# Arc welding robot for training cells

**Why**
- Vocational colleges teach robot welding on worn factory cast-offs. A national training agency will tender for new cells: a six-axis arc welding robot arm with its torch and welding table.
- Bids are scored on price and on repair by college technicians.

**Volume and cost**
- 1,500 sets a year.
- Factory cost up to €15,000 a set, without cabinet, feeder and welding supply.

**Performance**
- Payload 5 kg, centred up to 100 mm ahead of the tool flange and 100 mm off its axis.
- An 18 kg wire feeder rides on the upper arm.
- Reach 1,444 mm from the base axis to the wrist centre.
- 120°/s on the three large axes, 280°/s on the wrist.
- Turning range: base ±150°, forearm roll ±130°, wrist tilt ±100°, tool ±270°.
- Wire within 1 mm of the taught seam, also after reversing.
- Torch: MIG, 200 A at 60 % duty, no cooling water. Its neck changes without tools.
- Table: at least 900 × 700 mm, height adjustable, at most 750 mm at its lowest and at least 850 mm at its highest.

**Site and safety**
- The assembled arm weighs at most 250 kg and passes an 850 mm door opening.
- Spatter and grinding dust.
- ISO 10218-1. The arm holds still when power fails, and can be freed by hand.
- No homing run after switch-on.
- Any motor can be changed on site with hand tools.

**Must fit**
- Tool flange ISO 9409-1-40-4-M6; M16 floor anchors; 16 mm table clamps on a 100 mm grid.
- Existing cabinet: 260 V AC drives, three of 4.5 A and three of 1.2 A; 24 V DC; RS-422. Sockets: heavy-duty size 16B and M23, 12 poles.

**Maker**
- An iron and aluminium foundry with its own machining and gear cutting. It has no gear grinder, and its deburring drum takes only small pieces.

**Design reasoning**

**What the shoulder has to lift**

The worst case is the arm stretched out with the feeder on. I budget 34 kg for the upper arm with its motors and 3 kg for the wrist. With 18 kg of feeder and 5 kg of payload, 60 kg hangs on the elbow.

Reach fixes the links. The shoulder sits 150 mm ahead of the base axis, the lower arm is 600 mm, and the wrist centre lies 720 mm ahead of the elbow and 120 mm above it. With the lower arm leaning 70°, reach is 150 + 600 sin 70° + √(720² + 120²) = 1,444 mm.

The first choice is where to drive the elbow. A motor on the elbow is simple, but the motor and its main wheel weigh about 14 kg before any housing, which adds 14 × 9.81 × 0.56 = 77 N m at the shoulder. I put both drives at the shoulder instead. A 200 mm crank and a tie rod carry the motion up, and the forearm keeps its pitch when only the lower arm moves.

The shoulder then carries 60 × 9.81 × 0.6 × sin 70° = 332 N m, and about 50 N m for the lower arm and rod. That is some 380 N m, slightly more than the motor can hold. Two tension springs run from pins 160 mm above the shoulder axis to the elbow. Each has 6 mm wire, 64 coils and 6.2 N/mm. At 70° they are stretched 138 mm and pull 850 N each on a 160 mm lever, so they take off about 270 N m.

The linkage weakens as it folds. At 70° of fold the crank's lever is 200 cos 70° = 68 mm, and the 450 N m peak puts 6.6 kN in the rod. Its fluted 28 × 14 mm ductile iron shank buckles at about 22 kN. The rod pins see 6,600 × 12 / 785 = 100 MPa where they leave the castings, so they are 42CrMo4. The controller holds the fold between −65° and +70°, and two polyurethane buffers on the lower arm stand behind that limit. I estimate 60 J from a falling forearm. Stopped in 9 mm, that peaks near 13 kN, which is still to be tested. Through the crank it puts up to 13 × 188 / 67 = 36 kN in the rod, whose bearings are rated for only about 15 kN at rest. The links would meet after 12 mm, so larger bearings, or softer buffers with about 23 mm of travel and the room for it, are needed before release.

**Gears at this price**

Bought cycloidal or strain wave reducers would have less play, but six of them would be the dearest items in a €15,000 set. The maker cuts gears, so I use spur gears and send the flanks out for grinding after hardening.

Axes 1 to 3 share one train: 12 to 127 teeth at module 1, then 12 to 121 at module 2, or 106.7 in all. They have the same pinions, intermediate shafts and first wheels, so each is made 4,500 times a year. The 4.5 A drives suit 3.5 N m servos, which give 3.5 × 106.7 = 373 N m before losses. At 120°/s they run at 2,130 rpm of their 3,000.

- Axis 1 lifts nothing. I estimate 60 kg m² at full reach, so its 550 N m peak reaches 120°/s in about 0.23 s.
- Axis 2 needs about 110 N m after the springs at 70° of lean, and most near 45°, where they are stretched less: about 170 N m, against 350 rated.
- Axis 3 needs about 115 N m for payload, wrist, tube and feeder, against 300 rated.

Play decides how the final mesh is set. The intermediate shafts run in eccentric bushes with 0.25 mm of throw, turned and locked from outside until the mesh has 0.02 mm at its tightest place. This lets the gears run about 18 K warmer than their case: 0.02 / (2 tan 20° × 133 × 11.5 × 10⁻⁶).

Axis 1 turns on a crossed roller ring with a 90 mm bore, and its wheel is hollow for the cables. Each arm wheel runs on two angular contact bearings, back to back. The lower arm bolts to the right wheel and the crank to the left, and a bearing between the two supports the arm's other side. Eight M10 screws at 68 N m clamp each hub with about 270 kN. At a friction of 0.15 on a 29 mm radius that holds 1,180 N m, above the 900 N m peak. Two dowels clock each hub.

Motors 2 and 3 stick out sideways, so the door limits them. The arm is 732 mm wide over their connection boxes.

**A slim wrist with its motors behind the elbow**

Two 2.5 kg motors at the wrist would add 35 N m to axis 3, against 46 from the payload. Behind the elbow they act as a counterweight. They turn with the forearm tube, which avoids nested hollow shafts but makes their cable twist. Each drives a belt, a long shaft, a spur pair and a bevel pair, 42.5 in all. Axis 6 goes on through a mitre pair, so its motor also has to turn when axis 5 moves.

The 1.2 A drives suit 0.6 N m servos. Axis 4, geared 49.8 to 1, gets 30 N m before losses, and axes 5 and 6 get 25. The payload's centre can lie 210 mm from the wrist centre and needs 10.3 N m, against 24 rated on axis 4. Axis 5 also takes the reaction of axis 6's mitre pair, 9.1 + 4.9 = 14 N m at worst, against 18. Axis 6 needs 4.9 of its 8. At 3,000 rpm each of the three exceeds 280°/s when it moves alone. With axes 5 and 6 both at 280°/s, motor 6 could need 560 × 42.5 / 6 = 3,970 rpm, so the controller has to slow such moves.

**Castings and small pieces**

At 1,500 sets, sand patterns pay and die-casting tools for pieces this large would not. Base, gear housing, pan and lower arm are cast iron. The upper housing is A356 aluminium, because its mass loads the shoulder. Most walls have 1.5° of draft and most machined faces 3 mm of stock. The wrist housing and tilt body are investment-cast for their small, close shapes. The two gear guards are moulded in glass-filled polyamide.

Gear covers, upper housing and tie rod don't fit the deburring drum, so the machined edges that a hand meets get a milled 0.5 mm chamfer or a cast bevel. The spur gears are case-hardened 16MnCr5, except the pinions on the 42CrMo4 long shafts, which are induction-hardened. The bevel and mitre gears are bought.

**Torch and table**

The torch's 12.7 × 2 mm copper neck carries 200 A over 67 mm², or 3 A/mm², and over 48 mm², or about 4 A/mm², where it is tapped at its end. A 16 × 1.5 mm stainless tube around it takes the knocks. It should bend at about 265 N on the nozzle: 227 mm³ × 240 MPa / 206 mm. A hand nut holds the neck and a key sets the direction of its bend.

The table top is 12 mm steel with 63 holes. They are laser-cut small and drilled to 16 mm, and the top stays bare to return the welding current. Telescopic legs set it at 730, 780, 830 or 880 mm.

**Cables, brakes and position**

The harness has 750 mm free for axis 1, in a half turn round the base and up through the hollow wheel, and then runs inside the lower arm. The last run to the rear motors is 760 mm long, so ±150° of roll twists it by about 200° per metre. Hose or sleeve over earthed braid keeps spatter off.

Every motor has a resolver and a spring-applied brake. A cell keeps the measuring board counting turns while the power is off. The main brakes hold 5 × 106.7 = 533 N m, enough even without the springs.

To free the arm by hand, a link plug on the base is unscrewed and a hand-held box plugged in. The box comes with each set, is kept at the cell and has its own battery and a button for each brake. A button on the base would need the cabinet's 24 V, which a mains failure takes away, and would release all six brakes at once. A brake takes 0.5 A, so a 24 V battery of 2 Ah frees one for 2 / 0.5 = 4 hours. The loop of the motors' temperature sensors runs through the link plug too, so the motors are off while it is out.

**Assembly and service**

The gear unit is built first and screwed to the base from below. The lower arm with its crank drops between the drums, then come the upper arm, tie rod, springs, main motors and harness. Main motors come off along their own axes with their pinions, once the connection box and the four M6 screws under it are out. The new one is shifted on its screws to set the first mesh. For motors 2 and 3 the arm must rest on its own stops first, as the brake leaves with the motor. It is turned away from the table. For motor 2 the forearm is first set about 10° below level, as with a level one the linkage would meet its polyurethane buffer at 70.3° of lean, before the stop at 71°, and the arm would hang on the brake of axis 3. The lower arm then goes fully forward, onto the stop pin 109 mm from the shoulder axis. The full 380 N m, as if the springs were off, puts 3.5 kN on the pin, which sees 3,490 × 18 / 1,045 = 60 MPa. The feeder stays on, as without its 100 N m the springs nearly balance the arm. For motor 3 the lower arm stands upright and the forearm hangs on one of the polyurethane buffers, with about 115 / 0.188 = 610 N. Both rests have to be tested before release. The oil of gears 2 and 3 is drained too, but the lower plug sits above the bottom of the motor's opening, so a tray has to catch the rest. Motors 4 to 6 take their brakes with them too, so the torch must be off or propped first.

**Check against the brief**

- Payload and feeder: met on the torques above. Speeds: met for each axis alone; axes 5 and 6 can't always both run at 280°/s.
- Reach: met, 1,444 mm.
- Ranges: met, at ±170°, ±150°, ±115° and ±300° for the bare arm. The controller must keep the torch off forearm and table.
- Seam within 1 mm: to be tested. Sideways play at the wire is about 0.27 mm from axis 1, 0.20 from axis 4 and 0.11 from axis 6. That makes 0.6 mm, with fore and aft about 0.27 mm from axis 5 and 0.11 from axis 2 as the lower arm passes upright. Gear runout and flexing add to it and must be worked out; if the total passes 1 mm, axis 1 needs a final pair without play.
- Torch at 200 A, and neck change with the liner in place: to be tested.
- Table: met, 1,000 × 800 mm, 730 to 880 mm high. Its far corner is 1,765 mm from the base axis, so an upright torch can't weld there.
- Mass: not shown. My budget is 225 kg of the 250, and the pieces' masses have to be added up from the model. Door: met, 732 of 850 mm.
- Spatter and dust: to be tested; the joints have seals and the cable entries glands.
- ISO 10218-1: to be tested. Holding without power: met, as above for the main axes and with 1 × 42.5 = 42 N m against 14 at the wrist. Freeing by hand: open until the hand-held box is designed; its own battery is to serve in a mains failure too. A freed axis can sink, so someone must support the arm, and how fast axes 2 and 3 sink under load has to be tested before the first delivery. The model has the socket and its link plug, but not the box.
- No homing run: met while the cell lasts; its life with the power off is still to be calculated.
- Motor change with hand tools: to be tested.
- Flange, anchors and clamps: met, with four M6 on a 40 mm circle, 18 mm holes for M16, and 16 mm holes 100 mm apart. Cabinet: sockets, voltages and currents match; its pin layout and RS-422 protocol must be asked of the agency.
- Cost: not costed; the parts list must be priced against the €15,000 before the bid.

design.py (build123d, millimetres) builds the pieces and their assembly, and ends with product, the parts list, where each made piece names the folder of its shop programs. Part 1 of 5:

FILE: design.py
"""Six-axis parallel-link arc welding arm (5 kg, 1444 mm reach) with its torch and welding table."""

import math
from contextlib import contextmanager
from functools import cache, wraps
from types import SimpleNamespace
from typing import NamedTuple

from build123d import *


# The arm's pieces are drawn with x forward, y to the arm's left and z up.


def polar(radius, angle, about=(0, 0)):
    return about[0] + radius * math.cos(math.radians(angle)), about[1] + radius * math.sin(math.radians(angle))


def bolt_circle(d, count, first=0, about=(0, 0)):
    return [polar(d / 2, first + 360 * k / count, about) for k in range(count)]


def moved(points, by):
    return [(x + by[0], y + by[1]) for x, y in points]


def corner_angle(a, b, opposite):
    return math.degrees(math.acos((a * a + b * b - opposite * opposite) / (2 * a * b)))


def bearing_of(point, seen_from):
    return math.degrees(math.atan2(point[1] - seen_from[1], point[0] - seen_from[0]))


def rounded_box(x0, x1, y0, y1, r):
    return [(x1 - r, y0 + r, r), (x1 - r, y1 - r, r), (x0 + r, y1 - r, r), (x0 + r, y0 + r, r)]


def rounded_square(side, r, turn=0, about=(0, 0)):
    return [(*p, r) for p in bolt_circle((side - 2 * r) * math.sqrt(2), 4, turn + 45, about)]


class Stage(NamedTuple):
    """A pair of gears. The pinion has the profile shift, the wheel its opposite; play is the backlash that the pair is set to."""
    module: float
    pinion: int
    wheel: int
    shift: float = 0
    play: float = 0

    @property
    def centres(self):
        return self.module * (self.pinion + self.wheel) / 2

    @property
    def ratio(self):
        return self.wheel / self.pinion

    @property
    def pinion_d(self):
        return self.module * (self.pinion + 2 + 2 * self.shift)

    @property
    def wheel_d(self):
        return self.module * (self.wheel + 2 - 2 * self.shift)


# ---------------------------------------------------------------- Links, ranges and pose
SHOULDER = (150, 475)
LOWER_ARM, ELBOW_RISE, FOREARM, WRIST = 600, 120, 720, 85
CRANK = 200
RANGES = {1: (-170, 170), 2: (-70, 70), 3: (-65, 70), 4: (-150, 150), 5: (-115, 115), 6: (-300, 300)}
POSE = {1: 0, 2: -34, 3: -10, 4: 0, 5: 70, 6: 0}  # axis 3 counts from the horizontal
# Each range is the bare arm's, for that axis alone. The controller also holds axis 3 less axis 2 within -65 and 70, and keeps the torch off forearm and table
LEFT, RIGHT = 1, -1

# ---------------------------------------------------------------- Shop standards
DRAFT = math.tan(math.radians(1.5))
STOCK = 3  # on cast faces that are machined
PRESS, SLIP, WIDE_SLIP, DOWEL_SLIP = 0.04, 0.04, 0.15, 0.05
STOP_PRESS = 0.03
EDGE_BREAK = 0.5  # on cut edges that a hand meets
O_RING_ROOM = 1.6  # squeezes a 2 mm cord by a fifth
PITCH = {3: 0.5, 4: 0.7, 5: 0.8, 6: 1, 8: 1.25, 10: 1.5, 12: 1.75}
CLEARANCE = {3: 3.4, 4: 4.5, 5: 5.5, 6: 6.6, 8: 9, 10: 11, 16: 18}
CAP_HEAD = {3: (5.5, 2.5), 4: (7, 3), 5: (8.5, 4), 6: (10, 5), 8: (13, 6), 10: (16, 8)}  # ISO 4762: across, key
KEYS = {8: (2, 2, 1.2), 10: (3, 3, 1.8), 12: (4, 4, 2.5), 16: (5, 5, 3), 20: (6, 6, 3.5),  # DIN 6885 by shaft: width, height, seat
        19: (3, 3, 1.5), 25: (6, 6, 3), 90: (10, 6, 2.5)}  # hollow shafts take smaller keys

# ---------------------------------------------------------------- Gearing and bearings
# Spur flanks are ground after hardening and the gears are paired by size; the programs hob them to the ground size
# A final stage is set to its play at the tightest place of its travel, so that runout only adds to it
MAIN_FIRST, MAIN_FINAL = Stage(1, 12, 127, 0.4, 0.016), Stage(2, 12, 121, 0.4, 0.02)
ROLL_FIRST, ROLL_FINAL = Stage(0.8, 20, 86, 0.4, 0.04), Stage(1, 14, 162, 0.3, 0.03)
WRIST_BELT, WRIST_SPUR = Stage(3 / math.pi, 15, 36), Stage(0.8, 12, 54, 0.4, 0.03)
WRIST_BEVEL, MITRE = Stage(1.25, 15, 59, 0.3, 0.01), Stage(1.5, 24, 24, 0, 0.01)
BEARINGS = {"71824": (120, 150, 16), "71818": (90, 115, 13), "6008": (40, 68, 15), "32005": (25, 47, 15), "NJ203": (17, 40, 12), "NUP203": (17, 40, 12),
            "6004": (20, 42, 12), "61806": (30, 42, 7), "6902": (15, 28, 7), "6900": (10, 22, 6), "608": (8, 22, 7), "688": (8, 16, 5), "686": (6, 13, 5)}
FLOATING = ("6008", "608", "688")  # one of their rings slides in or on its seat
LOCKNUTS = {"KM1": (12, 1, 17, 22, 4), "KM4": (20, 1, 26, 32, 6), "KM5": (25, 1.5, 32, 38, 7), "KM7": (35, 1.5, 44, 52, 8)}  # DIN 981: thread, pitch, face, outside, width
SEAT_FITS = {"H7": {18: (0, 18), 30: (0, 21), 50: (0, 25), 80: (0, 30)},  # ISO 286: the limits up to each size, in um
             "N7": {18: (-23, -5), 30: (-28, -7), 50: (-33, -8)}, "N8": {120: (-58, -4), 180: (-67, -4)}}


class Bush(NamedTuple):
    """A closed eccentric bush that sets a final stage's centres. Its stem reaches through the casting's wall, and is turned and locked from outside."""
    bearing: str
    d: float
    length: float
    wall: float
    nut: str
    o_ring: float
    nut_room: float

    @property
    def stem(self):
        return LOCKNUTS[self.nut][0]

    @property
    def nut_seat(self):
        return self.length + self.wall


MAIN_BUSH, ROLL_BUSH = Bush("NJ203", 46, 15, 9, "KM4", 24, 36), Bush("608", 28, 10, 5, "KM1", 15, 30)
BUSH_THROW, BUSH_SLIP = 0.25, 0.01  # drawn at mid travel


class Stop(NamedTuple):
    """A tough pin, which bends before it breaks and is then renewed, and the rubber buffer on it."""
    pin: float
    length: float
    buffer: float
    buffer_length: float


MAIN_STOP, FOREARM_STOP = Stop(22, 60, 38, 26), Stop(18, 100, 28, 24)


class Motor(NamedTuple):
    flange: float
    length: float
    pilot: float
    circle: float
    screw: int
    stator: float
    rotor: float
    shaft: float
    box_screws: float


MAIN_MOTOR = Motor(flange=90, length=145, pilot=80, circle=100, screw=6, stator=80, rotor=48, shaft=19, box_screws=72)
WRIST_MOTOR = Motor(flange=76, length=150, pilot=50, circle=85, screw=5, stator=62, rotor=30, shaft=8, box_screws=58)

# ---------------------------------------------------------------- Base
BASE_R, BASE_RIM, BASE_CONE, NECK_R, NECK_TOP = 224, 80, 98, 120, 140
TAIL_END, TAIL_HALF, TAIL_LOW, TAIL_TOP, TAIL_SLOPE = -400, 160, 32, 182, 50
FOOT_H = 30
FLOOR_BOLTS = [(245, 0), (-210, 200), (-210, -200)]  # three M16 anchors
RECESS = 7  # for the bottom plate
BOTTOM_T = 2.5
BOTTOM = [(0, 0, 217), (-160, 165, -12), (-381, 141, 12), (-381, -141, 12), (-160, -165, -12)]
BOTTOM_SCREWS = [*(polar(204, a) for a in (35, 105, -105, -35)), *((x, y) for x in (-240, -345) for y in (142, -142))]
SOCKET_PLATE, SOCKET_PLATE_T = rounded_box(-135, 135, -78, 78, 10), 4
SOCKET_SCREWS = [(x, y) for x in (-125, 0, 125) for y in (-70, 70)]
POWER_SOCKET, SIGNAL_SOCKET, RELEASE_SOCKET, PLATE_EARTH = (-88, 0), (-40, 20), (-40, -30), (-58, 50)
SUPPRESSOR_H = 12
M23_SCREWS = [p for socket in (SIGNAL_SOCKET, RELEASE_SOCKET) for p in bolt_circle(30, 4, 45, socket)]
POWER_SOCKET_SCREWS = [(POWER_SOCKET[0] + x, y) for x in (-16, 16) for y in (-51.5, 51.5)]  # heavy-duty housing, size 16B
BOARD_AT, BOARD_SIZE, BOARD_T, STANDOFF = (48, 0), (120, 104), 1.6, 10
BOARD_HOLES, BOARD_CORNER = [(x, y) for x in (-55, 55) for y in (-47, 47)], 2
CELL_AT, CELL_HOLES = (-4, 41), [(2.75, 6), (49.2, -6)]  # Keystone 2460 holder, from its plus pin
BOARD_LINK, BOARD_RESOLVERS = (-35, 43), {axis: (34 * ((axis - 1) // 2 - 1), -31 if axis % 2 else -43) for axis in RANGES}
LINK_NETS = ["+24V", "GND", "RX_A", "RX_B", "TX_A", "TX_B", "GND"]
EARTH_SCREWS, SUPPRESSOR_SCREWS, BAY_BOSS = [(-212, 104), (-212, 80)], [(-212, -100)], 40  # on bosses that hang in the base
BASE_POST, FINGER, FINGER_R = (-200, 20, 42), 30, 6  # the harness is tied to cast fingers

# ---------------------------------------------------------------- Gear unit. Levels along a train's axis: y on axes 2 and 3, z less LIFT on axis 1
HUB_FACE, DRUM_FACE, SPLIT, COVER_TOP, MOTOR_PAD, CAP_SEAT, CAP_TOP = 86, 92, 152, 177, 185, 196, 210
MAIN_BEARING, OUTER_BEARING, WHEEL_FLOOR, SHAFT_FOOT, SHAFT_HEAD = 102, 175, 106, 106, 167
MAIN_SHAFT_FLOAT = 0.3  # end float between the ribs of the two roller bearings
SHAFT_SHOULDER = SHAFT_HEAD - MAIN_SHAFT_FLOAT
DRUM_FLOOR, WHEEL_NUT, WHEEL_END, PRELOAD_SHIM = 118, OUTER_BEARING + BEARINGS["71818"][2], 199, 0.5
RETAINER, RETAINER_SCREWS, WHEEL_RING = (142, 178, 4), bolt_circle(165, 8), (116, 127, 1.6)  # rings as bore, outside, thickness
FINAL_TEETH, FIRST_TEETH = (122, 150), (154, 166)
LIFT = 66
DRUM_R, MOTOR_END_R, CAP_D, CAP_CIRCLE, HUB_R = 140, 64, 148, 132, 88
TRAIN_ANGLE = 222
SIDE_SHAFT = polar(MAIN_FINAL.centres, TRAIN_ANGLE, SHOULDER)
SIDE_MOTOR = polar(MAIN_FIRST.centres, TRAIN_ANGLE, SIDE_SHAFT)
DRUM = [(*SHOULDER, DRUM_R), (*SIDE_MOTOR, MOTOR_END_R)]
COVER_SCREW_SEAT = 164
COVER_SCREWS = [*(polar(131.5, TRAIN_ANGLE + 69 + 37 * k, SHOULDER) for k in range(7)), *(polar(161, TRAIN_ANGLE + a, SHOULDER) for a in (32.5, -32.5)),
                *(polar(55.5, TRAIN_ANGLE + a, SIDE_MOTOR) for a in (80, 0, -80))]
COVER_DOWELS = [polar(131.5, TRAIN_ANGLE + a, SHOULDER) for a in (88, -88)]
COVER_PLUGS = [polar(133, TRAIN_ANGLE + a, SHOULDER) for a in (28, -28)]
CAP_SCREWS = bolt_circle(CAP_CIRCLE, 3, 30, SHOULDER)
HUB_HOLES, CRANK_FLOAT = bolt_circle(58, 10), 1
HUB_DOWELS, HUB_SCREWS = HUB_HOLES[::5], [p for k, p in enumerate(HUB_HOLES) if k % 5]
SHAFT_BOSS_R, SHAFT_BOSS_TOP, SHAFT_BOSS_FOOT = 30, SHAFT_HEAD + MAIN_BUSH.nut_seat + 2, DRUM_FLOOR - MAIN_BUSH.nut_seat - 2
TURN_MOTOR_R, TURN_MOTOR_ANGLE = 180, 150
TURN_MOTOR = polar(TURN_MOTOR_R, TURN_MOTOR_ANGLE)
TURN_SHAFT = polar(MAIN_FINAL.centres, TURN_MOTOR_ANGLE + corner_angle(MAIN_FINAL.centres, TURN_MOTOR_R, MAIN_FIRST.centres))
TURN_MOTOR_TWIST = bearing_of(TURN_SHAFT, TURN_MOTOR) + 90
TURN_THROW, SIDE_THROW = bearing_of(TURN_SHAFT, (0, 0)) + 90, TRAIN_ANGLE + 90
TURN_BUSH, SIDE_BUSH = polar(-BUSH_THROW, TURN_THROW, TURN_SHAFT), polar(-BUSH_THROW, SIDE_THROW, SIDE_SHAFT)
PAN = [(0, 0, 146), (*TURN_MOTOR, 62), (*TURN_SHAFT, 87)]
PAN_FOOT, PAN_UNDERSIDE, PAN_SCREW_SEAT, PAN_TOP, DECK = 146, 166, 174, 186, 244
PAN_SCREWS = [*(polar(136, a) for a in (-105, -75, -50, -27, 27, 50, 75)), polar(141, 105), polar(52, 120, TURN_MOTOR), *(polar(77, a, TURN_SHAFT) for a in (165, 205, 245))]
PAN_DOWELS = [polar(136, 90), polar(136, -60)]
DRAIN_PLUG, FILL_PLUG = (-135, 85), (-95, -45)
SLEW_SCREW_SEAT, SLEW_FOOT, SLEW = 127, 144, (90, 210, 25)  # crossed roller ring
SLEW_INNER_SCREWS, SLEW_OUTER_SCREWS, SLEW_SINK = bolt_circle(112, 12, 15), bolt_circle(187, 12), 9
TURN_STOP_R, TURN_STOP_SEAT, STOP_BOSS_R = 175, 114, 24
ARM_STOP_R, ARM_STOP_ANGLE, STOP_LUG_R, OVERRUN = 109, -20, 10, 1
TURN_MARK, ARM_MARK = 90, 120  # where the zero marks of axes 1 to 3 stand
ARM_STOP = polar(ARM_STOP_R, ARM_STOP_ANGLE, SHOULDER)
DECK_POST, POST_PAD, POST_H, POST_T = (148, -12), DECK + 7, 103, 5  # a cable post, with its foot to the rear
POST_W, POST_FOOT, POST_HOLES = 16, 70, (45, 62)
DECK_CLAMP, CLAMP_REACH, CLAMP_WALL = (50, -54), 18, 2.5  # keeps the harness clear of the crank
DECK_COVER_R, DECK_COVER_T, DECK_COVER_SCREWS, DECK_GLAND = 56, 4, bolt_circle(98, 3, 60), 32  # closes the cable way of axis 1

# ---------------------------------------------------------------- Lower arm, linkage and springs
ARM_HALF, ARM_WALL, ARM_BACK, ARM_KNEE = 50, 6, -27, (40, 440)
ARM_SIDE = [(33, -8, 50), (*ARM_KNEE, 40), (0, LOWER_ARM, 40), (ARM_BACK - 100, 490, -100), (ARM_BACK - 100, 120, -100), (0, 0, 43)]
# Either way the linkage folds, the boss of a rod pin meets a buffer on the arm's back. It takes the falling forearm's 60 J in 9 mm, and the links would meet after 12
FOLD_STOP, FOLD_BUFFER_D, FOLD_BUFFER_H, FOLD_BUFFER_Y = 70.3, 40, 25, 24
FOLD_BUFFERS = [(FOLD_BUFFER_Y, z + way * polar(CRANK, FOLD_STOP)[1]) for z, way in ((0, 1), (LOWER_ARM, -1))]
ARM_BRIDGES = [(42, 105), (56, 410)]  # cast bars with a finger for the harness
CHEEK_IN, CHEEK_OUT = 55, 88
ROD_SEAT, ROD_W, ROD_EYE_R, GROMMET_T = 2, 16, 27, 4
SPRING_Y, SPRING_RISE, SPRING_D, SPRING_WIRE, SPRING_BUSH = 121, 160, 38, 6, 21
SPRING_ANCHOR = (SHOULDER[0], SHOULDER[1] + SPRING_RISE)
LUG_BACK, LUG_FACE = 88, 99
ELBOW = polar(LOWER_ARM, 90 - POSE[2], SHOULDER)
SPRING_END = (SPRING_BUSH + SPRING_WIRE) / 2  # from a pivot to the wire of the loop round it
SPRING_FITTED = math.dist(SPRING_ANCHOR, ELBOW) + 2 * SPRING_END
SPRING_FREE, SPRING_COILS, SPRING_SEAT = 455, 64, 15

# ---------------------------------------------------------------- Upper arm: x from the elbow; (y, z) about the forearm's axis
BARREL_R, BARREL_FRONT, FRONT_BEARING, REAR_BEARING = 64, 160, 138, -8
CASE_SPLIT, CASE_BACK = -66, -82
ROLL_MOTOR = (-107, 0)
ROLL_SHAFT = polar(ROLL_FINAL.centres, 180 - corner_angle(ROLL_FINAL.centres, -ROLL_MOTOR[0], ROLL_FIRST.centres))
ROLL_THROW = bearing_of(ROLL_SHAFT, (0, 0)) + 90
ROLL_BUSH_AT, ROLL_BUSH_MOUTH = polar(-BUSH_THROW, ROLL_THROW, ROLL_SHAFT), CASE_SPLIT + 4
CASE = [(0, 0, 92), (*ROLL_SHAFT, 49), (*ROLL_MOTOR, 44)]
CASE_RIM = 10
CASE_SCREWS = [*(polar(94, a) for a in (-115, -65, -15, 35, 85)), polar(51, 100, ROLL_SHAFT), polar(46, 160, ROLL_MOTOR), polar(46, 230, ROLL_MOTOR)]
CASE_DOWELS, CASE_PLUGS = [polar(94, 10), polar(46, 195, ROLL_MOTOR)], [(-103, -22), (-115, 16)]
ROLL_FINAL_TEETH, ROLL_FIRST_TEETH, ROLL_SHAFT_FLOAT = (-57, -43), (-29, -19), 0.3
TUBE_D, TUBE_BORE, TUBE_REAR, TUBE_TIP = 102, 80, -82, 590
TUBE_KEY = (-70, -45)
ROLL_STOP, ROLL_STOP_SEAT, ROLL_STOP_DEPTH, ROLL_KNOB, KNOB_SEAT = (0, -70), 16, 34, 213, TUBE_D / 2 - 1.5
FEEDER_PADS, FEEDER_FACE = [[(x, -13), (x, 13)] for x in (118, -16)], 85
DRIVE_HUB, BELT_FLOOR, SHAFT_PLATE_T, BELT_BACK, PACK_FACE, PACK_D = -73, -90, 6, -122, -128, 172
PACK_SCREWS = [polar(80.5, a) for a in (38, 142, 218, 322)]
SHAFT_PLATE_SCREWS = bolt_circle(128, 4)
PACK_MOTOR = {5: (0, 45.2), 6: (0, -45.2)}  # at the centres of a taut 225 mm belt
SLIDE_T, SLIDE_TRAVEL, SLIDE_SLOTS = 6, 2, [(inward, side) for inward in (-8, 26) for side in (-47, 47)]  # from the motor's axis
SLIDE_SCREWS = [(side, way * (PACK_MOTOR[5][1] - inward)) for way in (1, -1) for inward, side in SLIDE_SLOTS]
PACK_MOTOR_FACE = PACK_FACE - SLIDE_T
WINDOW_FACE, WINDOW_COVER_T, WINDOW_SCREWS = 80, 2, [(-25.5, -107), (25.5, -107)]
BELT_WINDOW, WINDOW_COVER = rounded_box(-19, 19, -117, -97, 5.5), rounded_box(-31, 31, -121, -93, 3)
BELT_PLANE = {5: -96.5, 6: -108}  # front of the pulleys
PULLEY_W, PULLEY_HUB, BELT_W, WAVE_WASHER_T = 11, 7, 9, 1
BEVEL_Y, LONG_SHAFT_Y = 24, 19
LONG_SHAFT_Z = math.sqrt(WRIST_SPUR.centres ** 2 - (BEVEL_Y - LONG_SHAFT_Y) ** 2)
LONG_SHAFT = {5: (-LONG_SHAFT_Y, -LONG_SHAFT_Z), 6: (LONG_SHAFT_Y, LONG_SHAFT_Z)}
BEVEL_SHAFT = {5: (-BEVEL_Y, 0), 6: (BEVEL_Y, 0)}
CARRIER_T, CARRIER_TIE, CARRIER_LOOP, LOOP_D = 5, (62, 14), (-100, -10), 19  # from the upper rod pin


def resolver_nets(axis):
    """Three twisted pairs, then the screen."""
    return [f"EXC{1 if axis <= 3 else 2}", "GND", f"SIN{axis}_HI", f"SIN{axis}_LO", f"COS{axis}_HI", f"COS{axis}_LO", "SCREEN"]


class ConnectionBox(NamedTuple):
    """A cast box on the back of one or two motors."""
    shape: list
    depth: float
    motor: Motor
    motors: list
    lid_screws: list
    gland: tuple
    gland_in_lid: bool = False
    floor_hole: float = CLEARANCE[4]

    @property
    def floor_screws(self):
        return [p for centre in self.motors for p in bolt_circle(self.motor.box_screws, 2, 90, centre)]


BOX_FLOOR, BOX_WALL, LID_T, LID_BOSS = 5, 4, 4, 5
GLAND_THREAD = 25  # its hole passes the plugs
HOSE_D, ALL_LEADS_D, TRUNK_D, WRIST_LEADS_D = 14, 16.5, 12, 10  # corrugated hose; the sleeved leads of all motors, of motors 4 to 6, and of motors 5 and 6
MAIN_BOX = ConnectionBox([(0, 0, 57), (78, 0, 20)], 27, MAIN_MOTOR, [(0, 0)], [polar(50, a) for a in (55, 140, 220, 305)], (78, 0))
ROLL_BOX = ConnectionBox([(58, 0, 20), (30, 30, 9), (-30, 30, 9), (-30, -30, 9), (30, -30, 9)], 42, WRIST_MOTOR, [(0, 0)], bolt_circle(88, 4, 45), (58, 0))
REAR_BOX = ConnectionBox(rounded_box(-86, 86, -44, 44, 34), 32, WRIST_MOTOR, [(z, y) for y, z in PACK_MOTOR.values()],
                         [(x, y) for x in (-69, 69) for y in (-31, 31)], (0, 0), True, 6.5)  # its screws have play, as the motors slide

# ---------------------------------------------------------------- Wrist: from the wrist centre
WRIST_REAR = TUBE_TIP - FOREARM
WRIST_R, KNUCKLE_R, KNUCKLE_HALF, SLOT_HALF, WRIST_COVER_T = 52, 50, 43, 29.5, 10
WRIST_SCREWS, WRIST_DOWELS, WRIST_FLANGE = [polar(45.5, a) for a in (72, 108, 252, 288)], [polar(45.5, 135), polar(45.5, 318)], 14
WRIST_COVER_SCREWS = bolt_circle(89, 4, 45)
SPUR_ROOM, BEVEL_BEARING, PINION_BACK, PINION_SHANK, BEVEL_PIN = 18, -55, -38, -63, -59
RETAINING_SCREWS = [(hand * (BEVEL_Y - 16), -hand * 10.5) for hand in (LEFT, RIGHT)]  # their washers hold the bevel shafts' bearings
TILT_HALF, TILT_R, THROAT_R, NOSE_R, NOSE_END = 28, 24.5, 25.5, 28, 70
CROWN_WEB, CROWN_SCREWS = (35, 40), bolt_circle(39, 6, 30)
IDLER_SHIM, MITRE_SHIM = 1, 0.5
THRUST_T, GUARD_BORE, GUARD_FLOOR, GUARD_SEAT, GUARD_T = 1, 78, 28.5, 39.7, 1.2
GUARD_REAR, GUARD_HALF, GUARD_FOOT = -46, 14.1, 11.4  # the pocket that a guard's trough lies in
HUB_TRACK, HUB_TRACK_END, HUB_GLAND, HUB_SEAL_CORD = 46, 32.3, 49.1, 1.78  # for an X-ring
COVER_NIPPLE, COVER_NIPPLE_SEAT, TILT_NIPPLE_SEAT = (-33, 0), 49, -27
NOSE_THREAD, NOSE_THREAD_DEPTH, NOSE_CAP_END, SPINDLE_BEARINGS = 44, 6.5, 74, (28, 50)
FLANGE_D, FLANGE_SCREWS, FLANGE_PIN, FLANGE_RECESS = 50, bolt_circle(40, 4, 45), (0, 20), 25  # ISO 9409-1-40-4-M6

# ---------------------------------------------------------------- Torch: levels along the flange's axis, from the wrist centre
TORCH_OFFSET, KNOB_OFFSET, HOLDER_PIN = 160, 88, 112
HOLDER, TORCH_ARM = (98, 118), (118, 132)
MOUNT_SCREWS = bolt_circle(44, 4)
TORCH_REAR, HANDLE_END = -4, 200
BODY_START, BODY_KEY, BODY_NUT, BODY_END = 67, (130, 150), 188, 208
NECK_KEY, HANDLE_PIN = (BODY_END - 11, BODY_END - 1), 23.5
NECK_D, NECK_WALL, NECK_START, NECK_LEGS, NECK_BEND, NECK_RADIUS = 12.7, 2, 216, (56, 38), 25, 110
NECK_SOCKET, BRAZE_GAP, HAND_NUT_D = 14, 0.15, 32
NECK_TUBE_D, NECK_TUBE_WALL, NECK_SPIGOT = 16, 1.5, 4  # the stainless tube that carries the neck, and how far the copper stands out of it
JACKET_D, GRIP_END = 18, 242
INSULATOR_END, TIP_SEAT, NOZZLE_END = 46, 66, 92  # from the end of the neck
GUIDE_D, GUIDE_WALL, GUIDE_START, GUIDE_LEGS, GUIDE_BEND, GUIDE_RADIUS = 22, 2, 32, (54, 40), 20, 60
GUIDE_RELIEF, GUIDE_SEAT_T = 5, 5  # the thread's relief, and the shoulder that the guide is tightened on

# ---------------------------------------------------------------- Table
TABLE_AT, TABLE, TABLE_H, TABLE_T = (255, -1195), (1000, 800), 880, 12
SKIRT_H, SKIRT_T, RIB_X = 128, 6, 150
TABLE_HOLE, TABLE_PITCH = 16, 100  # 16 mm clamping system
LEG_X, LEG_Y, LEG_WALL, LEG_SHOWN, LEG_INNER, LEG_BOLT = 400, 300, 3, 290, 400, 350
LEG_D = {"Thick": 102, "Thin": 80}


# ================================================================ Features
# Each feature cuts the piece that is being built and is noted on it, so that its program takes the same sizes.
FEATURES, FEATURES_OF = [], {}


def piece(make):
    @cache
    @wraps(make)
    def built(*sizes):
        FEATURES.clear()
        part = make(*sizes)
        FEATURES_OF[id(part)] = list(FEATURES)
        return part
    return built


def features(part):
    return FEATURES_OF[id(part)]


def note(kind, **sizes):
    FEATURES.append(SimpleNamespace(kind=kind, **sizes))


class Side(NamedTuple):
    """A flat face to work from: its plane, and whether the open air lies along the plane's normal."""
    plane: Plane
    out: int = 1

    @property
    def way(self):
        return self.plane.z_dir * self.out

    def point(self, at=(0, 0), depth=0):
        return self.plane.from_local_coords((*at, -depth * self.out))

    def seat(self, at=(0, 0), depth=0):
        return Plane(self.point(at, depth), self.plane.x_dir, self.way).location

    def below(self, depth):
        return Side(self.plane.offset(-depth * self.out), self.out)

    def behind(self, depth=0):
        return Side(self.below(depth).plane, -self.out)


def at_x(x, out=1):
    return Side(Plane.YZ.offset(x), out)


def at_y(y, out=1):
    return Side(Plane.XZ.offset(-y), -out)


def at_z(z, out=1):
    return Side(Plane.XY.offset(z), out)


def handed(hand):
    """Faces across y, counted outward on the left or on the right."""
    return lambda level, out=1: at_y(hand * level, hand * out)


def tangents(circles):
    """For each circle (x, y, r) of an outline, counter-clockwise, the angles at which the outline meets and leaves it. A negative r is a hollow corner."""
    leaves = [bearing_of(b, a) - math.degrees(math.acos((a[2] - b[2]) / math.dist(a[:2], b[:2]))) for a, b in zip(circles, circles[1:] + circles[:1])]
    return [(a, a + (b - a) % 360 if c[2] >= 0 else a - (a - b) % 360) for c, a, b in zip(circles, leaves[-1:] + leaves[:-1], leaves)]


def outline(circles, grow=0):
    """A face bounded by arcs of the circles and the tangents between them."""
    circles = [(x, y, r + grow) for x, y, r in circles]
    if len(circles) == 1:
        return Face(Wire.make_circle(circles[0][2], Plane((*circles[0][:2], 0))))
    arcs = [Edge.make_three_point_arc(*(polar(c[2], t, c) for t in (a, (a + b) / 2, b))) for c, (a, b) in zip(circles, tangents(circles))]
    return Face(Wire([e for arc, after in zip(arcs, arcs[1:] + arcs[:1]) for e in (arc, Edge.make_line(arc @ 1, after @ 0))]))


def edges_on(solid, side):
    return [e for e in solid.edges() if all(abs(side.plane.to_local_coords(e @ t).Z) < 1e-3 for t in (0, 0.4, 1))]


def slab(at, circles, *levels, edges=(0, 0)):
    """A body through an outline, grown at each (level, grow); edges rounds its first and last face."""
    body = Solid.make_loft([at(level).plane * outline(circles, grow).outer_wire() for level, grow in levels], ruled=True)
    for radius, (level, _) in zip(edges, (levels[0], levels[-1])):
        if radius:
            body = body.fillet(radius, edges_on(body, at(level)))
    return body


def drafted(at, circles, start, end, edge=0, grow=0):
    return slab(at, circles, (start, grow), (end, grow - abs(end - start) * DRAFT), edges=(0, edge))


def prism(side, circles, depth, grow=0):
    return Solid.extrude(side.plane * outline(circles, grow), -side.way * depth)


def spun(profile, seat=Location()):
    """A body of revolution through (radius, height) or (radius, height, corner radius)."""
    section = Face(Wire.make_polygon([(p[0], 0, p[1]) for p in profile]))
    for r, z, corner in (p for p in profile if len(p) == 3):
        section = section.fillet_2d(corner, [section.vertices().sort_by_distance((r, 0, z))[0]])
    return seat * Solid.revolve(section, 360, Axis.Z)


def cut(*solids):
    add(list(solids), mode=Mode.SUBTRACT)


def cored(builder, *rooms):
    """Hollows that sand cores leave in a casting."""
    note("core", solid=builder.part, rooms=rooms)
    for room in rooms:
        cut(room)


def blank(builder):
    """The piece as it is cast or forged; what follows is machined."""
    note("blank", solid=builder.part)


def stepped(start, steps):
    points = []
    for d, end in steps:
        first, last = d if isinstance(d, tuple) else (d, d)
        points += [p for p in ((first / 2, start), (last / 2, end)) if p not in points[-1:]]
        start = end
    return points


def turned(start, outside, inside=(), edge=0.5):
    """A piece about z from start: (diameter, up to z) for each step outside and inside, a pair of diameters for a taper. Square edges get a lead-in."""
    outer = stepped(start, outside)
    corners = outer + stepped(start, inside or [(0, outer[-1][1])])[::-1]
    profile = []
    for before, here, after in zip(corners[-1:] + corners[:-1], corners, corners[1:] + corners[:1]):
        a, b = Vector(here) - Vector(before), Vector(after) - Vector(here)
        size = min(edge, a.length / 3, b.length / 3)
        if here[0] and size > 0.15 and a.normalized().cross(b.normalized()).Z > 0.999:
            profile += [tuple(Vector(here) + way.normalized() * round(size, 1))[:2] for way in (-a, b)]
        else:
            profile.append(here)
    with BuildSketch(Plane.XZ) as section:
        Polygon(*profile, align=None)
    revolve(section.sketch, Axis.Z)
    note("turned", profile=profile)


def thread(d, pitch, start, end, male=True):
    """A thread about z, from its mouth at start."""
    note("thread", d=d, pitch=pitch, start=start, end=end, male=male)


def face(side):
    """Mills off all that stands above the face."""
    cut(side.seat() * Solid.make_cylinder(1500, 60))
    note("face", side=side)


def break_edges(builder, side):
    """Chamfers the outline of each cut face on that side."""
    flats = [f for f in builder.faces().filter_by(side.plane) if abs(side.plane.to_local_coords(f.center()).Z) < 1e-3]
    for flat in flats:
        pad = Solid.extrude(Face(flat.outer_wire().offset_2d(EDGE_BREAK)), -side.way * STOCK)
        cut(pad - pad.chamfer(2 * EDGE_BREAK, None, edges_on(pad, side)))
    note("edges", side=side, flats=[side.plane.to_local_coords(f) for f in flats])


def break_mouths(builder, side, points, d):
    """Chamfers the mouths of counterbores whose floors lie on that side, also where they open on a cast curve."""
    def on_mouth(p):
        return (p - side.point()).dot(side.way) > 1 and any(abs((p - side.point(c)).cross(side.way).length - d / 2) < 0.01 for c in points)
    mouths = [e for e in builder.edges() if all(on_mouth(e @ t) for t in (0, 0.4, 1))]
    note("mouths", side=side, points=points, d=d, edges=mouths)
    chamfer(mouths, EDGE_BREAK)


def pocket(side, circles, depth, above=0):
    """Mills the outline to a depth below the face, and clears what stands above it."""
    cut(prism(side.below(-above), circles, depth + above))
    note("pocket", side=side, circles=circles, depth=depth, above=above)


def bore(side, d, depth, points=((0, 0),), above=0, lead=0.5, fit=None):
    """A round seat with a flat floor and a lead-in; fit is its ISO band, and a tight seat is drawn in the middle of it."""
    tight = -round(sum(seat_limits(d, fit)) / 2, 2) if fit and fit != "H7" else 0
    r = (d - tight) / 2
    mouth = [(r, -lead), (r + lead, 0)] if lead and not above else [(r, above)]
    cut(*(spun([(0, -depth), (r, -depth), *mouth, (0, above)], side.seat(p)) for p in points))
    note("bore", side=side, d=d, depth=depth, points=points, above=above, lead=0 if above else lead, fit=fit, tight=tight)


def seat_limits(d, fit):
    """The lower and the upper limit of a seat, from its nominal size."""
    return next([um / 1000 for um in limits] for size, limits in SEAT_FITS[fit].items() if d <= size)


def back_face(side, centre, d, hole):
    """A spot face on the far side of a wall, cut through its hole."""
    cut(prism(side, [(*centre, d / 2)], 4))
    note("back_face", side=side, centre=centre, d=d, hole=hole, width=4)


def spigot(side, d, cleared, height):
    """Mills a ring down to the face and leaves a journal standing in its middle."""
    cut(spun([(d / 2, 0), (cleared / 2, 0), (cleared / 2, height), (d / 2, height)], side.seat()))
    note("spigot", side=side, d=d, cleared=cleared, above=height, depth=0)


def drill_point(d):
    return d / 2 * math.tan(math.radians(20))


def drill(side, points, d, depth, ream=False, sink=0):
    """Holes with the full diameter to the depth; sink is the diameter of a 90 degree countersink."""
    mouth = [(d / 2, (d - sink) / 2), (sink / 2, 0)] if sink else [(d / 2, 0)]
    cut(*(spun([(0, -depth - drill_point(d)), (d / 2, -depth), *mouth, (0, 0)], side.seat(p)) for p in points))
    note("drill", side=side, points=points, d=d, depth=depth, ream=ream, sink=sink)


def ream(side, points, d, depth):
    drill(side, points, d, depth, ream=True, sink=round(d) + 0.8)


def screw_holes(side, points, size, depth, sunk=0):
    """Clearance holes from the face that the heads bear on; sunk is the depth of a counterbore above it."""
    if sunk:
        bore(side, {3: 6.5, 4: 8, 5: 10, 6: 11, 8: 15, 10: 18, 16: 36}[size], 0, points, above=sunk)
    drill(side, points, CLEARANCE[size], depth + 0.5)


def tap(side, points, size, depth, pitch=None):
    pitch = pitch or PITCH[size]
    core = round(size - pitch + 0.01, 1)
    drilled = depth + 2 * pitch
    cut(*(spun([(0, -drilled - drill_point(core)), (core / 2, -drilled), (core / 2, -depth), (size / 2, -depth), (size / 2, 0), (0, 0)], side.seat(p)) for p in points))
    note("tap", side=side, points=points, d=size, pitch=pitch, depth=depth, core=core, drilled=drilled)


def bored_thread(side, d, pitch, depth):
    """A thread that is too large to tap: bored to its core, with a run-out, and chased on the lathe."""
    bore(side, d - pitch, depth + 1.5 * pitch)
    cut(prism(side, [(0, 0, d / 2)], depth))
    note("chase", side=side, points=[(0, 0)], d=d, pitch=pitch, depth=depth)


def keyseat(shaft, start, end):
    """The seat of a parallel key, on the +x side of a shaft about z."""
    width, _, depth = KEYS[shaft]
    pocket(at_x(shaft / 2), [(0, start + width / 2, width / 2), (0, end - width / 2, width / 2)], depth)


def zero_notch(side, start, end, width):
    """Lines up with a mark on the next link at the axis's zero, to tell the controller which turn the resolver is in."""
    pocket(side, [(0, start, width / 2), (0, end, width / 2)], 0.8)


def zero_rib(at, angle, root, tip, start, end, about=(0, 0)):
    """A cast pointer that does the same."""
    add(drafted(at, [(*polar(root, angle, about), 5), (*polar(tip, angle, about), 3)], start, end))


def keyway(shaft, start, end):
    width, height, depth = KEYS[shaft]
    reach = shaft / 2 - depth + height + 0.2
    cut(Solid.make_box(reach, width, end - start, Plane((0, -width / 2, start))))
    note("keyway", width=width, reach=reach, start=start, end=end)


def flank(module, count, shift, backlash, points):
    """(radius, half angle of the tooth) along a 20 degree involute, from the root to the tip."""
    pitch, pressure = module * count / 2, math.radians(20)
    base, root, tip = pitch * math.cos(pressure), pitch + module * (shift - 1.25), pitch + module * (shift + 1)
    at_base = (module * (math.pi / 2 + 2 * shift * math.tan(pressure)) - backlash) / (2 * pitch) + math.tan(pressure) - pressure
    low = max(base, root)
    radii = [low + (tip - low) * (k / (points - 1)) ** 1.3 for k in range(points)]
    curve = [(r, math.degrees(at_base - math.tan(math.acos(base / r)) + math.acos(base / r))) for r in radii]
    return [(root, curve[0][1])] * (root < base) + curve


def teeth(stage, member, start, end):
    """Hobs the blank between two levels; a tooth points along +x."""
    count, shift = (stage.pinion, stage.shift) if member == "pinion" else (stage.wheel, -stage.shift)
    backlash, points = stage.play / 2, 6 if member == "pinion" else 3
    side, edges = flank(stage.module, count, shift, backlash, points), []
    for k in range(count):
        middle = 360 * k / count
        up, down = ([Vector(polar(r, middle + way * a)) for r, a in side] for way in (-1, 1))
        for line in (up, down):
            edges.append(Edge.make_three_point_arc(*line[-3:]) if points == 3 else Edge.make_spline(line[-points:]))
            edges += [Edge.make_line(*line[:2])] * (len(line) > points)
        edges.append(Edge.make_line(up[-1], down[-1]))
        edges.append(Edge.make_line(down[0], polar(side[0][0], middle + 360 / count - side[0][1])))
    gaps = Face(Wire.make_circle(side[-1][0] + 2), [Wire(edges)])
    extrude(Plane.XY.offset(start) * gaps, end - start, dir=(0, 0, 1), mode=Mode.SUBTRACT)
    note("teeth", module=stage.module, count=count, shift=shift, backlash=backlash, start=start, end=end)


def bevel_gear(stage, member, width, hub):
    """A straight bevel gear with its apex at the origin and a tooth toward +x; hub closes its section from the heel round to the toe."""
    count, mate, shift = (stage.pinion, stage.wheel, stage.shift) if member == "pinion" else (stage.wheel, stage.pinion, -stage.shift)
    cone, length = math.atan2(count, mate), stage.module * math.hypot(count, mate) / 2
    along, across = Vector(math.sin(cone), 0, math.cos(cone)), Vector(math.cos(cone), 0, -math.sin(cone))
    virtual, toe = count / math.cos(cone), 1 - width / length
    tip, under = (along * length + across * stage.module * (shift + h) for h in (1, -1.6))
    add(spun([*((p.X, p.Z) for p in (under * toe, tip * toe, tip, under)), *hub]))
    side = [polar(r, 180 / virtual - a) for r, a in flank(stage.module, virtual, shift, stage.play / 2, 6 if count < 30 else 3)]
    side.append((side[-1][0] + stage.module, side[-1][1]))
    heel = [along * length + across * (x - stage.module * virtual / 2) + Vector(0, y, 0) for x, y in side + [(x, -y) for x, y in side[::-1]]]
    gap = Solid.make_loft([Wire.make_polygon([p * size for p in heel]) for size in (toe - 0.03, 1.03)], ruled=True)
    cut(*(gap.rotate(Axis.Z, 360 * (k + 0.5) / count) for k in range(count)))


def plate(shape, thickness, holes=(), windows=()):
    """A flat blank on z = 0; holes are (points, diameter)."""
    with BuildSketch() as flat:
        add(shape)
        for points, d in holes:
            with Locations(*points):
                Circle(d / 2, mode=Mode.SUBTRACT)
        for window in windows:
            add(outline(window), mode=Mode.SUBTRACT)
    extrude(flat.sketch, thickness)
    note("plate", flat=flat.sketch.face(), thickness=thickness)


def bend_end(legs, angle, radius):
    """The far end of a tube that starts along +z and bends toward +x."""
    return Pos(radius, 0, legs[0]) * Rot(0, angle, 0) * Pos(-radius, 0, legs[1])


def bent_tube(d, wall, legs, angle, radius):
    marks = [bend_end((legs[0], leg), turn, radius).position for leg, turn in ((0, 0), (0, angle / 2), (0, angle), (legs[1], angle))]
    path = Wire([Edge.make_line((0, 0, 0), marks[0]), Edge.make_three_point_arc(*marks[:3]), Edge.make_line(*marks[2:])])
    with BuildSketch() as section:
        Circle(d / 2)
        Circle(d / 2 - wall, mode=Mode.SUBTRACT)
    sweep(section.sketch, path)
    note("bend", d=d, wall=wall, legs=legs, angle=angle, radius=radius)


def hexagon(flats, start, end, mode=Mode.ADD):
    with BuildSketch(Plane.XY.offset(start)) as section:
        RegularPolygon(flats / 2, 6, major_radius=False)
    extrude(section.sketch, end - start, mode=mode)


# ================================================================ Base
TAIL_RIDGE = TAIL_END + (TAIL_TOP - TAIL_LOW) / math.tan(math.radians(TAIL_SLOPE))
SLOPE = Side(Plane(((TAIL_END + TAIL_RIDGE) / 2, 0, (TAIL_LOW + TAIL_TOP) / 2), (0, -1, 0), Vector(0, 0, 1).rotate(Axis.Y, -TAIL_SLOPE)))


def tail(inset, *levels):
    """The wedge behind the base, through (z, rear x, front x)."""
    sections = [at_z(z).plane * outline(rounded_box(rear, front, -TAIL_HALF + inset + z * DRAFT, TAIL_HALF - inset - z * DRAFT, 10 - inset / 2)).outer_wire()
                for z, rear, front in levels]
    return Solid.make_loft(sections, ruled=True)


@piece
def make_base():
    with BuildPart() as base:
        add(spun([(0, -STOCK), (BASE_R, -STOCK), (BASE_R - 2, BASE_RIM, 10), (NECK_R + 1, BASE_CONE, 8), (NECK_R - 1, NECK_TOP, 4),
                  (73, NECK_TOP, 2), (72, SLEW_FOOT + STOCK), (0, SLEW_FOOT + STOCK)]))
        add(tail(0, (-STOCK, TAIL_END - 1, -118), (TAIL_LOW, TAIL_END, -120), (76, TAIL_END + (76 - TAIL_LOW) / math.tan(math.radians(TAIL_SLOPE)), -122)))
        add(tail(0, (TAIL_LOW, TAIL_END, -212), (TAIL_TOP, TAIL_RIDGE, -250)))
        for angle in (0, 90, 270):  # ribs
            add(drafted(at_z, [(110, 0, 6), (205, 0, 6)], 78, 112).split(Plane((NECK_R, 0, 110), z_dir=(0.28, 0, 1)), Keep.BOTTOM).rotate(Axis.Z, angle))
        add(drafted(at_z, [(*FLOOR_BOLTS[0], 25), (200, 26, 10), (200, -26, 10)], -STOCK, FOOT_H, 4))
        for x, y in FLOOR_BOLTS[1:]:
            hand = 1 if y > 0 else -1
            add(drafted(at_z, [(-30, y - hand * 5, 25), (x, y, 25), (x - 20, hand * 145, 10), (-110, hand * 140, 10)][::hand], -STOCK, FOOT_H, 4))
        dome = spun([(0, -STOCK), (BASE_R - 11, -STOCK), (BASE_R - 13, BASE_RIM - 7, 6), (NECK_R - 9, BASE_CONE - 7, 10), (NECK_R - 11, SLEW_SCREW_SEAT - 2, 6),
                     (SLEW[0] / 2 - STOCK, SLEW_SCREW_SEAT - 2), (SLEW[0] / 2 - STOCK - 1, 170), (0, 170)])
        bays = [tail(10, (-STOCK, TAIL_END + 11, -100), (68, TAIL_END + 13, -102)), tail(10, (60, TAIL_END + 13, -229), (TAIL_TOP - 8, TAIL_END + 16, -259))]
        bosses = [drafted(at_z, [(x, y, 12), (x if x < -BASE_R else 1.15 * x, 1.15 * y, 12.5)], 100, RECESS - STOCK, 2) for x, y in BOTTOM_SCREWS]
        bosses += [drafted(at_z, [(*BASE_POST[:2], 8)], 90, BASE_POST[2] - 10, 3), drafted(at_x, [(*BASE_POST[1:], FINGER_R)], BASE_POST[0], BASE_POST[0] + FINGER, 2)]
        bosses += [drafted(at_z, [(*p, 10) for p in points], 90, BAY_BOSS, 2) for points in (EARTH_SCREWS, SUPPRESSOR_SCREWS)]
        add(drafted(at_z, rounded_box(-240, -112, -STOP_BOSS_R, STOP_BOSS_R, 4), 74, TURN_STOP_SEAT + STOCK, 2))  # the rear rib carries the stop
        zero_rib(at_z, TURN_MARK, NECK_R - 6, NECK_R + 3, BASE_CONE - 2, NECK_TOP - 1)
        window = slab(SLOPE.below, rounded_box(-116, 116, -60, 60, 12), (-1, -2), (0, 0), (12, 0))
        cored(base, window, dome.fuse(*(bay.split(SLOPE.below(10).plane, Keep.BOTTOM) for bay in bays)).cut(*bosses))
        blank(base)
        face(at_z(0, -1))
        pocket(at_z(0, -1), BOTTOM, RECESS)
        tap(at_z(RECESS, -1), BOTTOM_SCREWS, 5, 12)
        bore(at_z(SLEW_FOOT), 150, 0, above=STOCK + 1)
        bore(at_z(SLEW_FOOT), SLEW[0], 21)
        bore(at_z(SLEW_SCREW_SEAT, -1), 134, 0, above=4)
        screw_holes(at_z(SLEW_FOOT), SLEW_INNER_SCREWS, 8, 19)
        screw_holes(at_z(0, -1), FLOOR_BOLTS, 16, FOOT_H)
        bore(at_z(FOOT_H - 2), 36, 0, FLOOR_BOLTS, above=3)
        break_mouths(base, at_z(FOOT_H - 2), FLOOR_BOLTS, 36)
        bore(at_z(TURN_STOP_SEAT), 2 * STOP_BOSS_R + 6, 0, [(-TURN_STOP_R, 0)], above=STOCK + 1)
        ream(at_z(TURN_STOP_SEAT), [(-TURN_STOP_R, 0)], MAIN_STOP.pin, 39)
        tap(SLOPE, SOCKET_SCREWS, 5, 14)
        tap(at_z(BAY_BOSS, -1), EARTH_SCREWS + SUPPRESSOR_SCREWS, 5, 12)
    return base.part


# ================================================================ Gear unit of axes 1, 2 and 3
def motor_seat(side, centre, twist):
    """The pad of a main motor. The pilot has play, to set the mesh, and room for an O-ring under it; the screw holes stop short of the oil."""
    pocket(side, rounded_square(MAIN_MOTOR.flange + 2, 12, twist, centre), 0, SHAFT_BOSS_TOP + 1 - MOTOR_PAD)
    bore(side, MAIN_MOTOR.pilot + 0.6, 3 + O_RING_ROOM, [centre])
    bore(side, 30, 18, [centre], lead=0)
    tap(side, bolt_circle(MAIN_MOTOR.circle, 4, twist + 45, centre), MAIN_MOTOR.screw, 11.5)


def bearing_seat(side, size, points=((0, 0),), sunk=0, fit="N7"):
    """A blind seat for the outer ring, whose floor is relieved under the inner ring."""
    d, outside, width = BEARINGS[size]
    bore(side, outside, sunk + width, points, lead=0.5 if outside > 20 else 0.3, fit=fit)
    bore(side, round(d + 0.7 * (outside - d)), sunk + width + 1, points, lead=0)


def bush_seat(side, bush, centre, sunk=0):
    """The seat in which an eccentric bush turns, with room for an O-ring under it and a hole for its stem."""
    bore(side, bush.d, sunk + bush.length, [centre], fit="H7")
    bore(side, bush.o_ring + 4, sunk + bush.length + O_RING_ROOM, [centre], lead=0)
    bore(side, bush.stem + 2, sunk + bush.nut_seat + 2.5, [centre], lead=0)


def post_holes(at, way=180):
    return [polar(distance, way, at) for distance in POST_HOLES]


POST_SCREWS = post_holes(DECK_POST)

@piece
def make_gear_pan():
    with BuildPart() as pan:
        add(drafted(at_z, PAN, PAN_TOP + STOCK, PAN_UNDERSIDE, 5))
        add(spun([(0, PAN_FOOT - STOCK), (NECK_R - 2, PAN_FOOT - STOCK), (NECK_R - 1, 154, 8), (130, PAN_UNDERSIDE + 1), (0, PAN_UNDERSIDE + 1)]))
        add(drafted(at_z, [(*TURN_SHAFT, SHAFT_BOSS_R)], PAN_UNDERSIDE + 2, SHAFT_BOSS_FOOT + LIFT, 3))
        add(drafted(at_z, [(TURN_STOP_R, 0, STOP_BOSS_R), (106, 42, 10), (106, -42, 10)], PAN_TOP + STOCK, PAN_FOOT - STOCK, 2))
        zero_rib(at_z, TURN_MARK, NECK_R - 6, NECK_R + 3, PAN_UNDERSIDE + 1, PAN_FOOT + 1)
        cut(drafted(at_z, [(0, 0, SLEW[1] / 2 - STOCK)], PAN_FOOT - STOCK, PAN_UNDERSIDE, 3), drafted(at_z, [(0, 0, 67)], 160, 192))
        blank(pan)
        top, foot = at_z(PAN_TOP), at_z(PAN_FOOT, -1)
        face(top)
        bore(top, 150, 12)
        bore(top, 140, 21, lead=0)
        bush_seat(top, MAIN_BUSH, TURN_BUSH, PAN_TOP - LIFT - DRUM_FLOOR)
        ream(top, PAN_DOWELS, 6 + DOWEL_SLIP, 10)
        face(foot)
        ream(foot, [(TURN_STOP_R, 0)], MAIN_STOP.pin, PAN_TOP - PAN_FOOT + 1)
        bore(foot, MAIN_BUSH.nut_room + 2, SHAFT_BOSS_FOOT + 2 + LIFT - PAN_FOOT, [TURN_BUSH], lead=0)
        bore(foot, SLEW[1] + WIDE_SLIP, SLEW_FOOT + SLEW[2] - PAN_FOOT)
        bore(foot, 156, SLEW_FOOT + SLEW[2] - PAN_FOOT + 1, lead=0)
        tap(at_z(SLEW_FOOT + SLEW[2], -1), SLEW_OUTER_SCREWS, 8, 11)
        screw_holes(at_z(PAN_SCREW_SEAT, -1), PAN_SCREWS, 6, PAN_TOP - PAN_SCREW_SEAT, sunk=10)
        bore(at_z(PAN_UNDERSIDE + 2, -1), 18, 0, [DRAIN_PLUG], above=3)
        tap(at_z(PAN_UNDERSIDE + 2, -1), [DRAIN_PLUG], 10, 22, 1)
    return pan.part


@piece
def make_gear_housing():
    with BuildPart() as housing:
        add(drafted(at_z, PAN, PAN_TOP - STOCK, DECK, 6))
        shoulders = Solid.make_loft([at_z(192).plane * outline(rounded_box(-138, 138, -138, 138, 130)).outer_wire(),
                                     at_z(DECK).plane * outline(rounded_box(-112, 154, -146, 146, 62)).outer_wire()], ruled=True)
        add(shoulders.fillet(4, edges_on(shoulders, at_z(DECK))))
        add(drafted(at_z, [(*TURN_MOTOR, 59)], DECK - 8, MOTOR_PAD + LIFT + 2))
        add(drafted(at_z, [(*TURN_SHAFT, SHAFT_BOSS_R)], DECK - 2, SHAFT_BOSS_TOP + LIFT, 3))
        add(drafted(at_z, [(*p, 9) for p in POST_SCREWS], DECK - 2, POST_PAD))
        add(drafted(at_z, [(0, 0, DECK_COVER_R + 1)], DECK - 2, POST_PAD))
        clamp_boss = drafted(at_z, [(*DECK_CLAMP, 9)], DECK, DECK - 17, 2)
        rooms = [drafted(at_z, [(0, 0, 127), (*TURN_MOTOR, 40), (*TURN_SHAFT, 69)], PAN_TOP - STOCK, DECK - 10, 2).cut(clamp_boss),
                 drafted(at_z, [(0, 0, 34)], DECK - 12, POST_PAD + 4), drafted(at_z, [(*TURN_SHAFT, 15)], DECK - 12, DECK + 1)]
        for hand in (LEFT, RIGHT):
            at = handed(hand)
            add(slab(at, DRUM, (DRUM_FACE, -18), (114, 0), (SPLIT + STOCK, -1)))
            leg = [(110, 240, 14), (190, 362, 14), (-20, 320, 14), (-40, 240, 14)]
            add(slab(at, leg, (DRUM_FACE + 2, 0), (132, -1), edges=(5, 8)))
            add(drafted(at, [*((SPRING_ANCHOR[0] + x, SPRING_ANCHOR[1] + 11, 6) for x in (14, -14)), (SHOULDER[0] - 26, 585, 10), (SHOULDER[0] + 26, 585, 10)], LUG_BACK, LUG_FACE + 2))
            add(drafted(at, [(*ARM_STOP, STOP_BOSS_R)], 114, DRUM_FACE))
            zero_rib(at, ARM_MARK, 108, HUB_R + 2, DRUM_FACE + 1, DRUM_FACE - 3, SHOULDER)
            room = slab(at, DRUM, (SPLIT + STOCK, -17.5), (119, -18.5), (DRUM_FACE + 9, -28))
            bosses = [drafted(at, [(*SHOULDER, RETAINER[1] / 2 + 1)], 96, 121), drafted(at, [(*SIDE_SHAFT, SHAFT_BOSS_R + 1)], 96, 121), drafted(at, [(*ARM_STOP, STOP_BOSS_R + 4)], 96, 121)]
            rooms += [room.cut(*bosses), spun([(0, 88), (72, 88), (71.5, DRUM_FACE), (66.5, DRUM_FACE + 3), (67, 124), (0, 124)], at(0).seat(SHOULDER))]  # its cone leads the seal in
        cored(housing, *rooms)
        blank(housing)
        foot, ceiling = at_z(PAN_TOP, -1), at_z(DECK - 10, -1)
        face(foot)
        bore(ceiling, 85, 8)
        bore(ceiling, 74, 11, lead=0)
        bush_seat(ceiling, MAIN_BUSH, TURN_BUSH, -1)
        tap(foot, PAN_SCREWS, 6, 16)
        ream(foot, PAN_DOWELS, 6, 12)
        tap(at_z(POST_PAD), POST_SCREWS, 5, 10.5)
        tap(at_z(POST_PAD), DECK_COVER_SCREWS, 5, 10.5)
        tap(at_z(DECK), [DECK_CLAMP], 5, 10.5)
        tap(ceiling, [FILL_PLUG], 10, 13, 1)
        motor_seat(at_z(MOTOR_PAD + LIFT), TURN_MOTOR, TURN_MOTOR_TWIST)
        bore(at_z(SHAFT_BOSS_TOP + LIFT), MAIN_BUSH.nut_room, 2, [TURN_BUSH], lead=0)
        for hand in (LEFT, RIGHT):
            at = handed(hand)
            face(at(SPLIT))
            floor = at(DRUM_FLOOR)
            bore(floor, 250, 0, [SHOULDER], above=SPLIT - DRUM_FLOOR)  # the wheel runs in a machined room
            bore(floor, 2 * SHAFT_BOSS_R + 6, 0, [SIDE_SHAFT], above=4)
            bore(floor, 150, DRUM_FLOOR - MAIN_BEARING, [SHOULDER], fit="N8")
            bore(at(MAIN_BEARING), 140, MAIN_BEARING - DRUM_FACE + 1, [SHOULDER], lead=0)
            tap(floor, moved(RETAINER_SCREWS, SHOULDER), 5, 11)
            bush_seat(floor, MAIN_BUSH, SIDE_BUSH)
            back_face(at(SHAFT_BOSS_FOOT + 2), SIDE_BUSH, MAIN_BUSH.nut_room, MAIN_BUSH.stem + 2)
            ream(floor, [ARM_STOP], MAIN_STOP.pin, 28)
            tap(at(SPLIT), COVER_SCREWS, 6, 16)
            ream(at(SPLIT), COVER_DOWELS, 6, 12)
            bore(at(LUG_FACE), 24, 0, [SPRING_ANCHOR], above=3)
            ream(at(LUG_FACE), [SPRING_ANCHOR], 16, 20)
    return housing.part


def gear_cover(hand):
    at = handed(hand)
    with BuildPart() as cover:
        add(drafted(at, DRUM, SPLIT - STOCK, COVER_TOP, 10))
        add(spun([(0, 170), (124, 170), (123, COVER_TOP + 0.5), (77, CAP_SEAT - 1, 3), (76, CAP_SEAT + STOCK), (0, CAP_SEAT + STOCK)], at(0).seat(SHOULDER)))
        pad = slab(at, [(*SIDE_MOTOR, 59)], (COVER_TOP - 9, 0), (MOTOR_PAD - 1, -0.3), (MOTOR_PAD + 2, -3.3))
        add(pad.cut(*(drafted(at, [(*p, 7.4)], MOTOR_PAD + 3, COVER_TOP - 10) for p in COVER_SCREWS[-3:])))  # its bevel and the notches for three screws are cast
        add(drafted(at, [(*SIDE_SHAFT, SHAFT_BOSS_R)], COVER_TOP - 2, SHAFT_BOSS_TOP, 3))
        bosses = [drafted(at, [circle], CAP_SEAT, 166) for circle in [(*SIDE_SHAFT, SHAFT_BOSS_R), *((*p, 7) for p in CAP_SCREWS)]]
        dome = spun([(66, 167), (117, 167), (116, 170), (76, 186, 3), (67, 186, 3)], at(0).seat(SHOULDER)).cut(*bosses)
        cored(cover, drafted(at, [(*SHOULDER, 123), (*SIDE_SHAFT, 70)], SPLIT - STOCK, 168, 2), drafted(at, [(*SIDE_SHAFT, 60), (*SIDE_MOTOR, 38)], SPLIT - STOCK, 168, 2),
              dome, drafted(at, [(*SHOULDER, 50.5)], 166, CAP_TOP + 10))
        blank(cover)
        face(at(SPLIT, -1))
        break_edges(cover, at(SPLIT, -1))
        bore(at(168, -1), 107, CAP_SEAT + 1 - 168, [SHOULDER], lead=0)
        bush_seat(at(168, -1), MAIN_BUSH, SIDE_BUSH, -1)
        ream(at(SPLIT, -1), COVER_DOWELS, 6 + DOWEL_SLIP, 10)
        face(at(CAP_SEAT))
        bore(at(CAP_SEAT), 120.2, O_RING_ROOM, [SHOULDER], lead=0)
        bore(at(CAP_SEAT - O_RING_ROOM), 115, CAP_SEAT - O_RING_ROOM - OUTER_BEARING, [SHOULDER], lead=0.3, fit="N8")
        tap(at(CAP_SEAT), CAP_SCREWS, 6, 14)
        bore(at(SHAFT_BOSS_TOP), MAIN_BUSH.nut_room, 2, [SIDE_BUSH], lead=0)
        motor_seat(at(MOTOR_PAD), SIDE_MOTOR, TRAIN_ANGLE)
        screw_holes(at(COVER_SCREW_SEAT), COVER_SCREWS, 6, COVER_SCREW_SEAT - SPLIT, sunk=MOTOR_PAD + 3 - COVER_SCREW_SEAT)
        bore(at(COVER_TOP - 2), 18, 0, COVER_PLUGS, above=4)
        tap(at(COVER_TOP - 2), COVER_PLUGS, 10, 11, 1)
        break_mouths(cover, at(COVER_SCREW_SEAT), COVER_SCREWS, 11)
        break_mouths(cover, at(COVER_TOP - 2), COVER_PLUGS, 18)
    return cover.part


@piece
def make_left_gear_cover():
    return gear_cover(LEFT)


@piece
def make_right_gear_cover():
    return gear_cover(RIGHT)
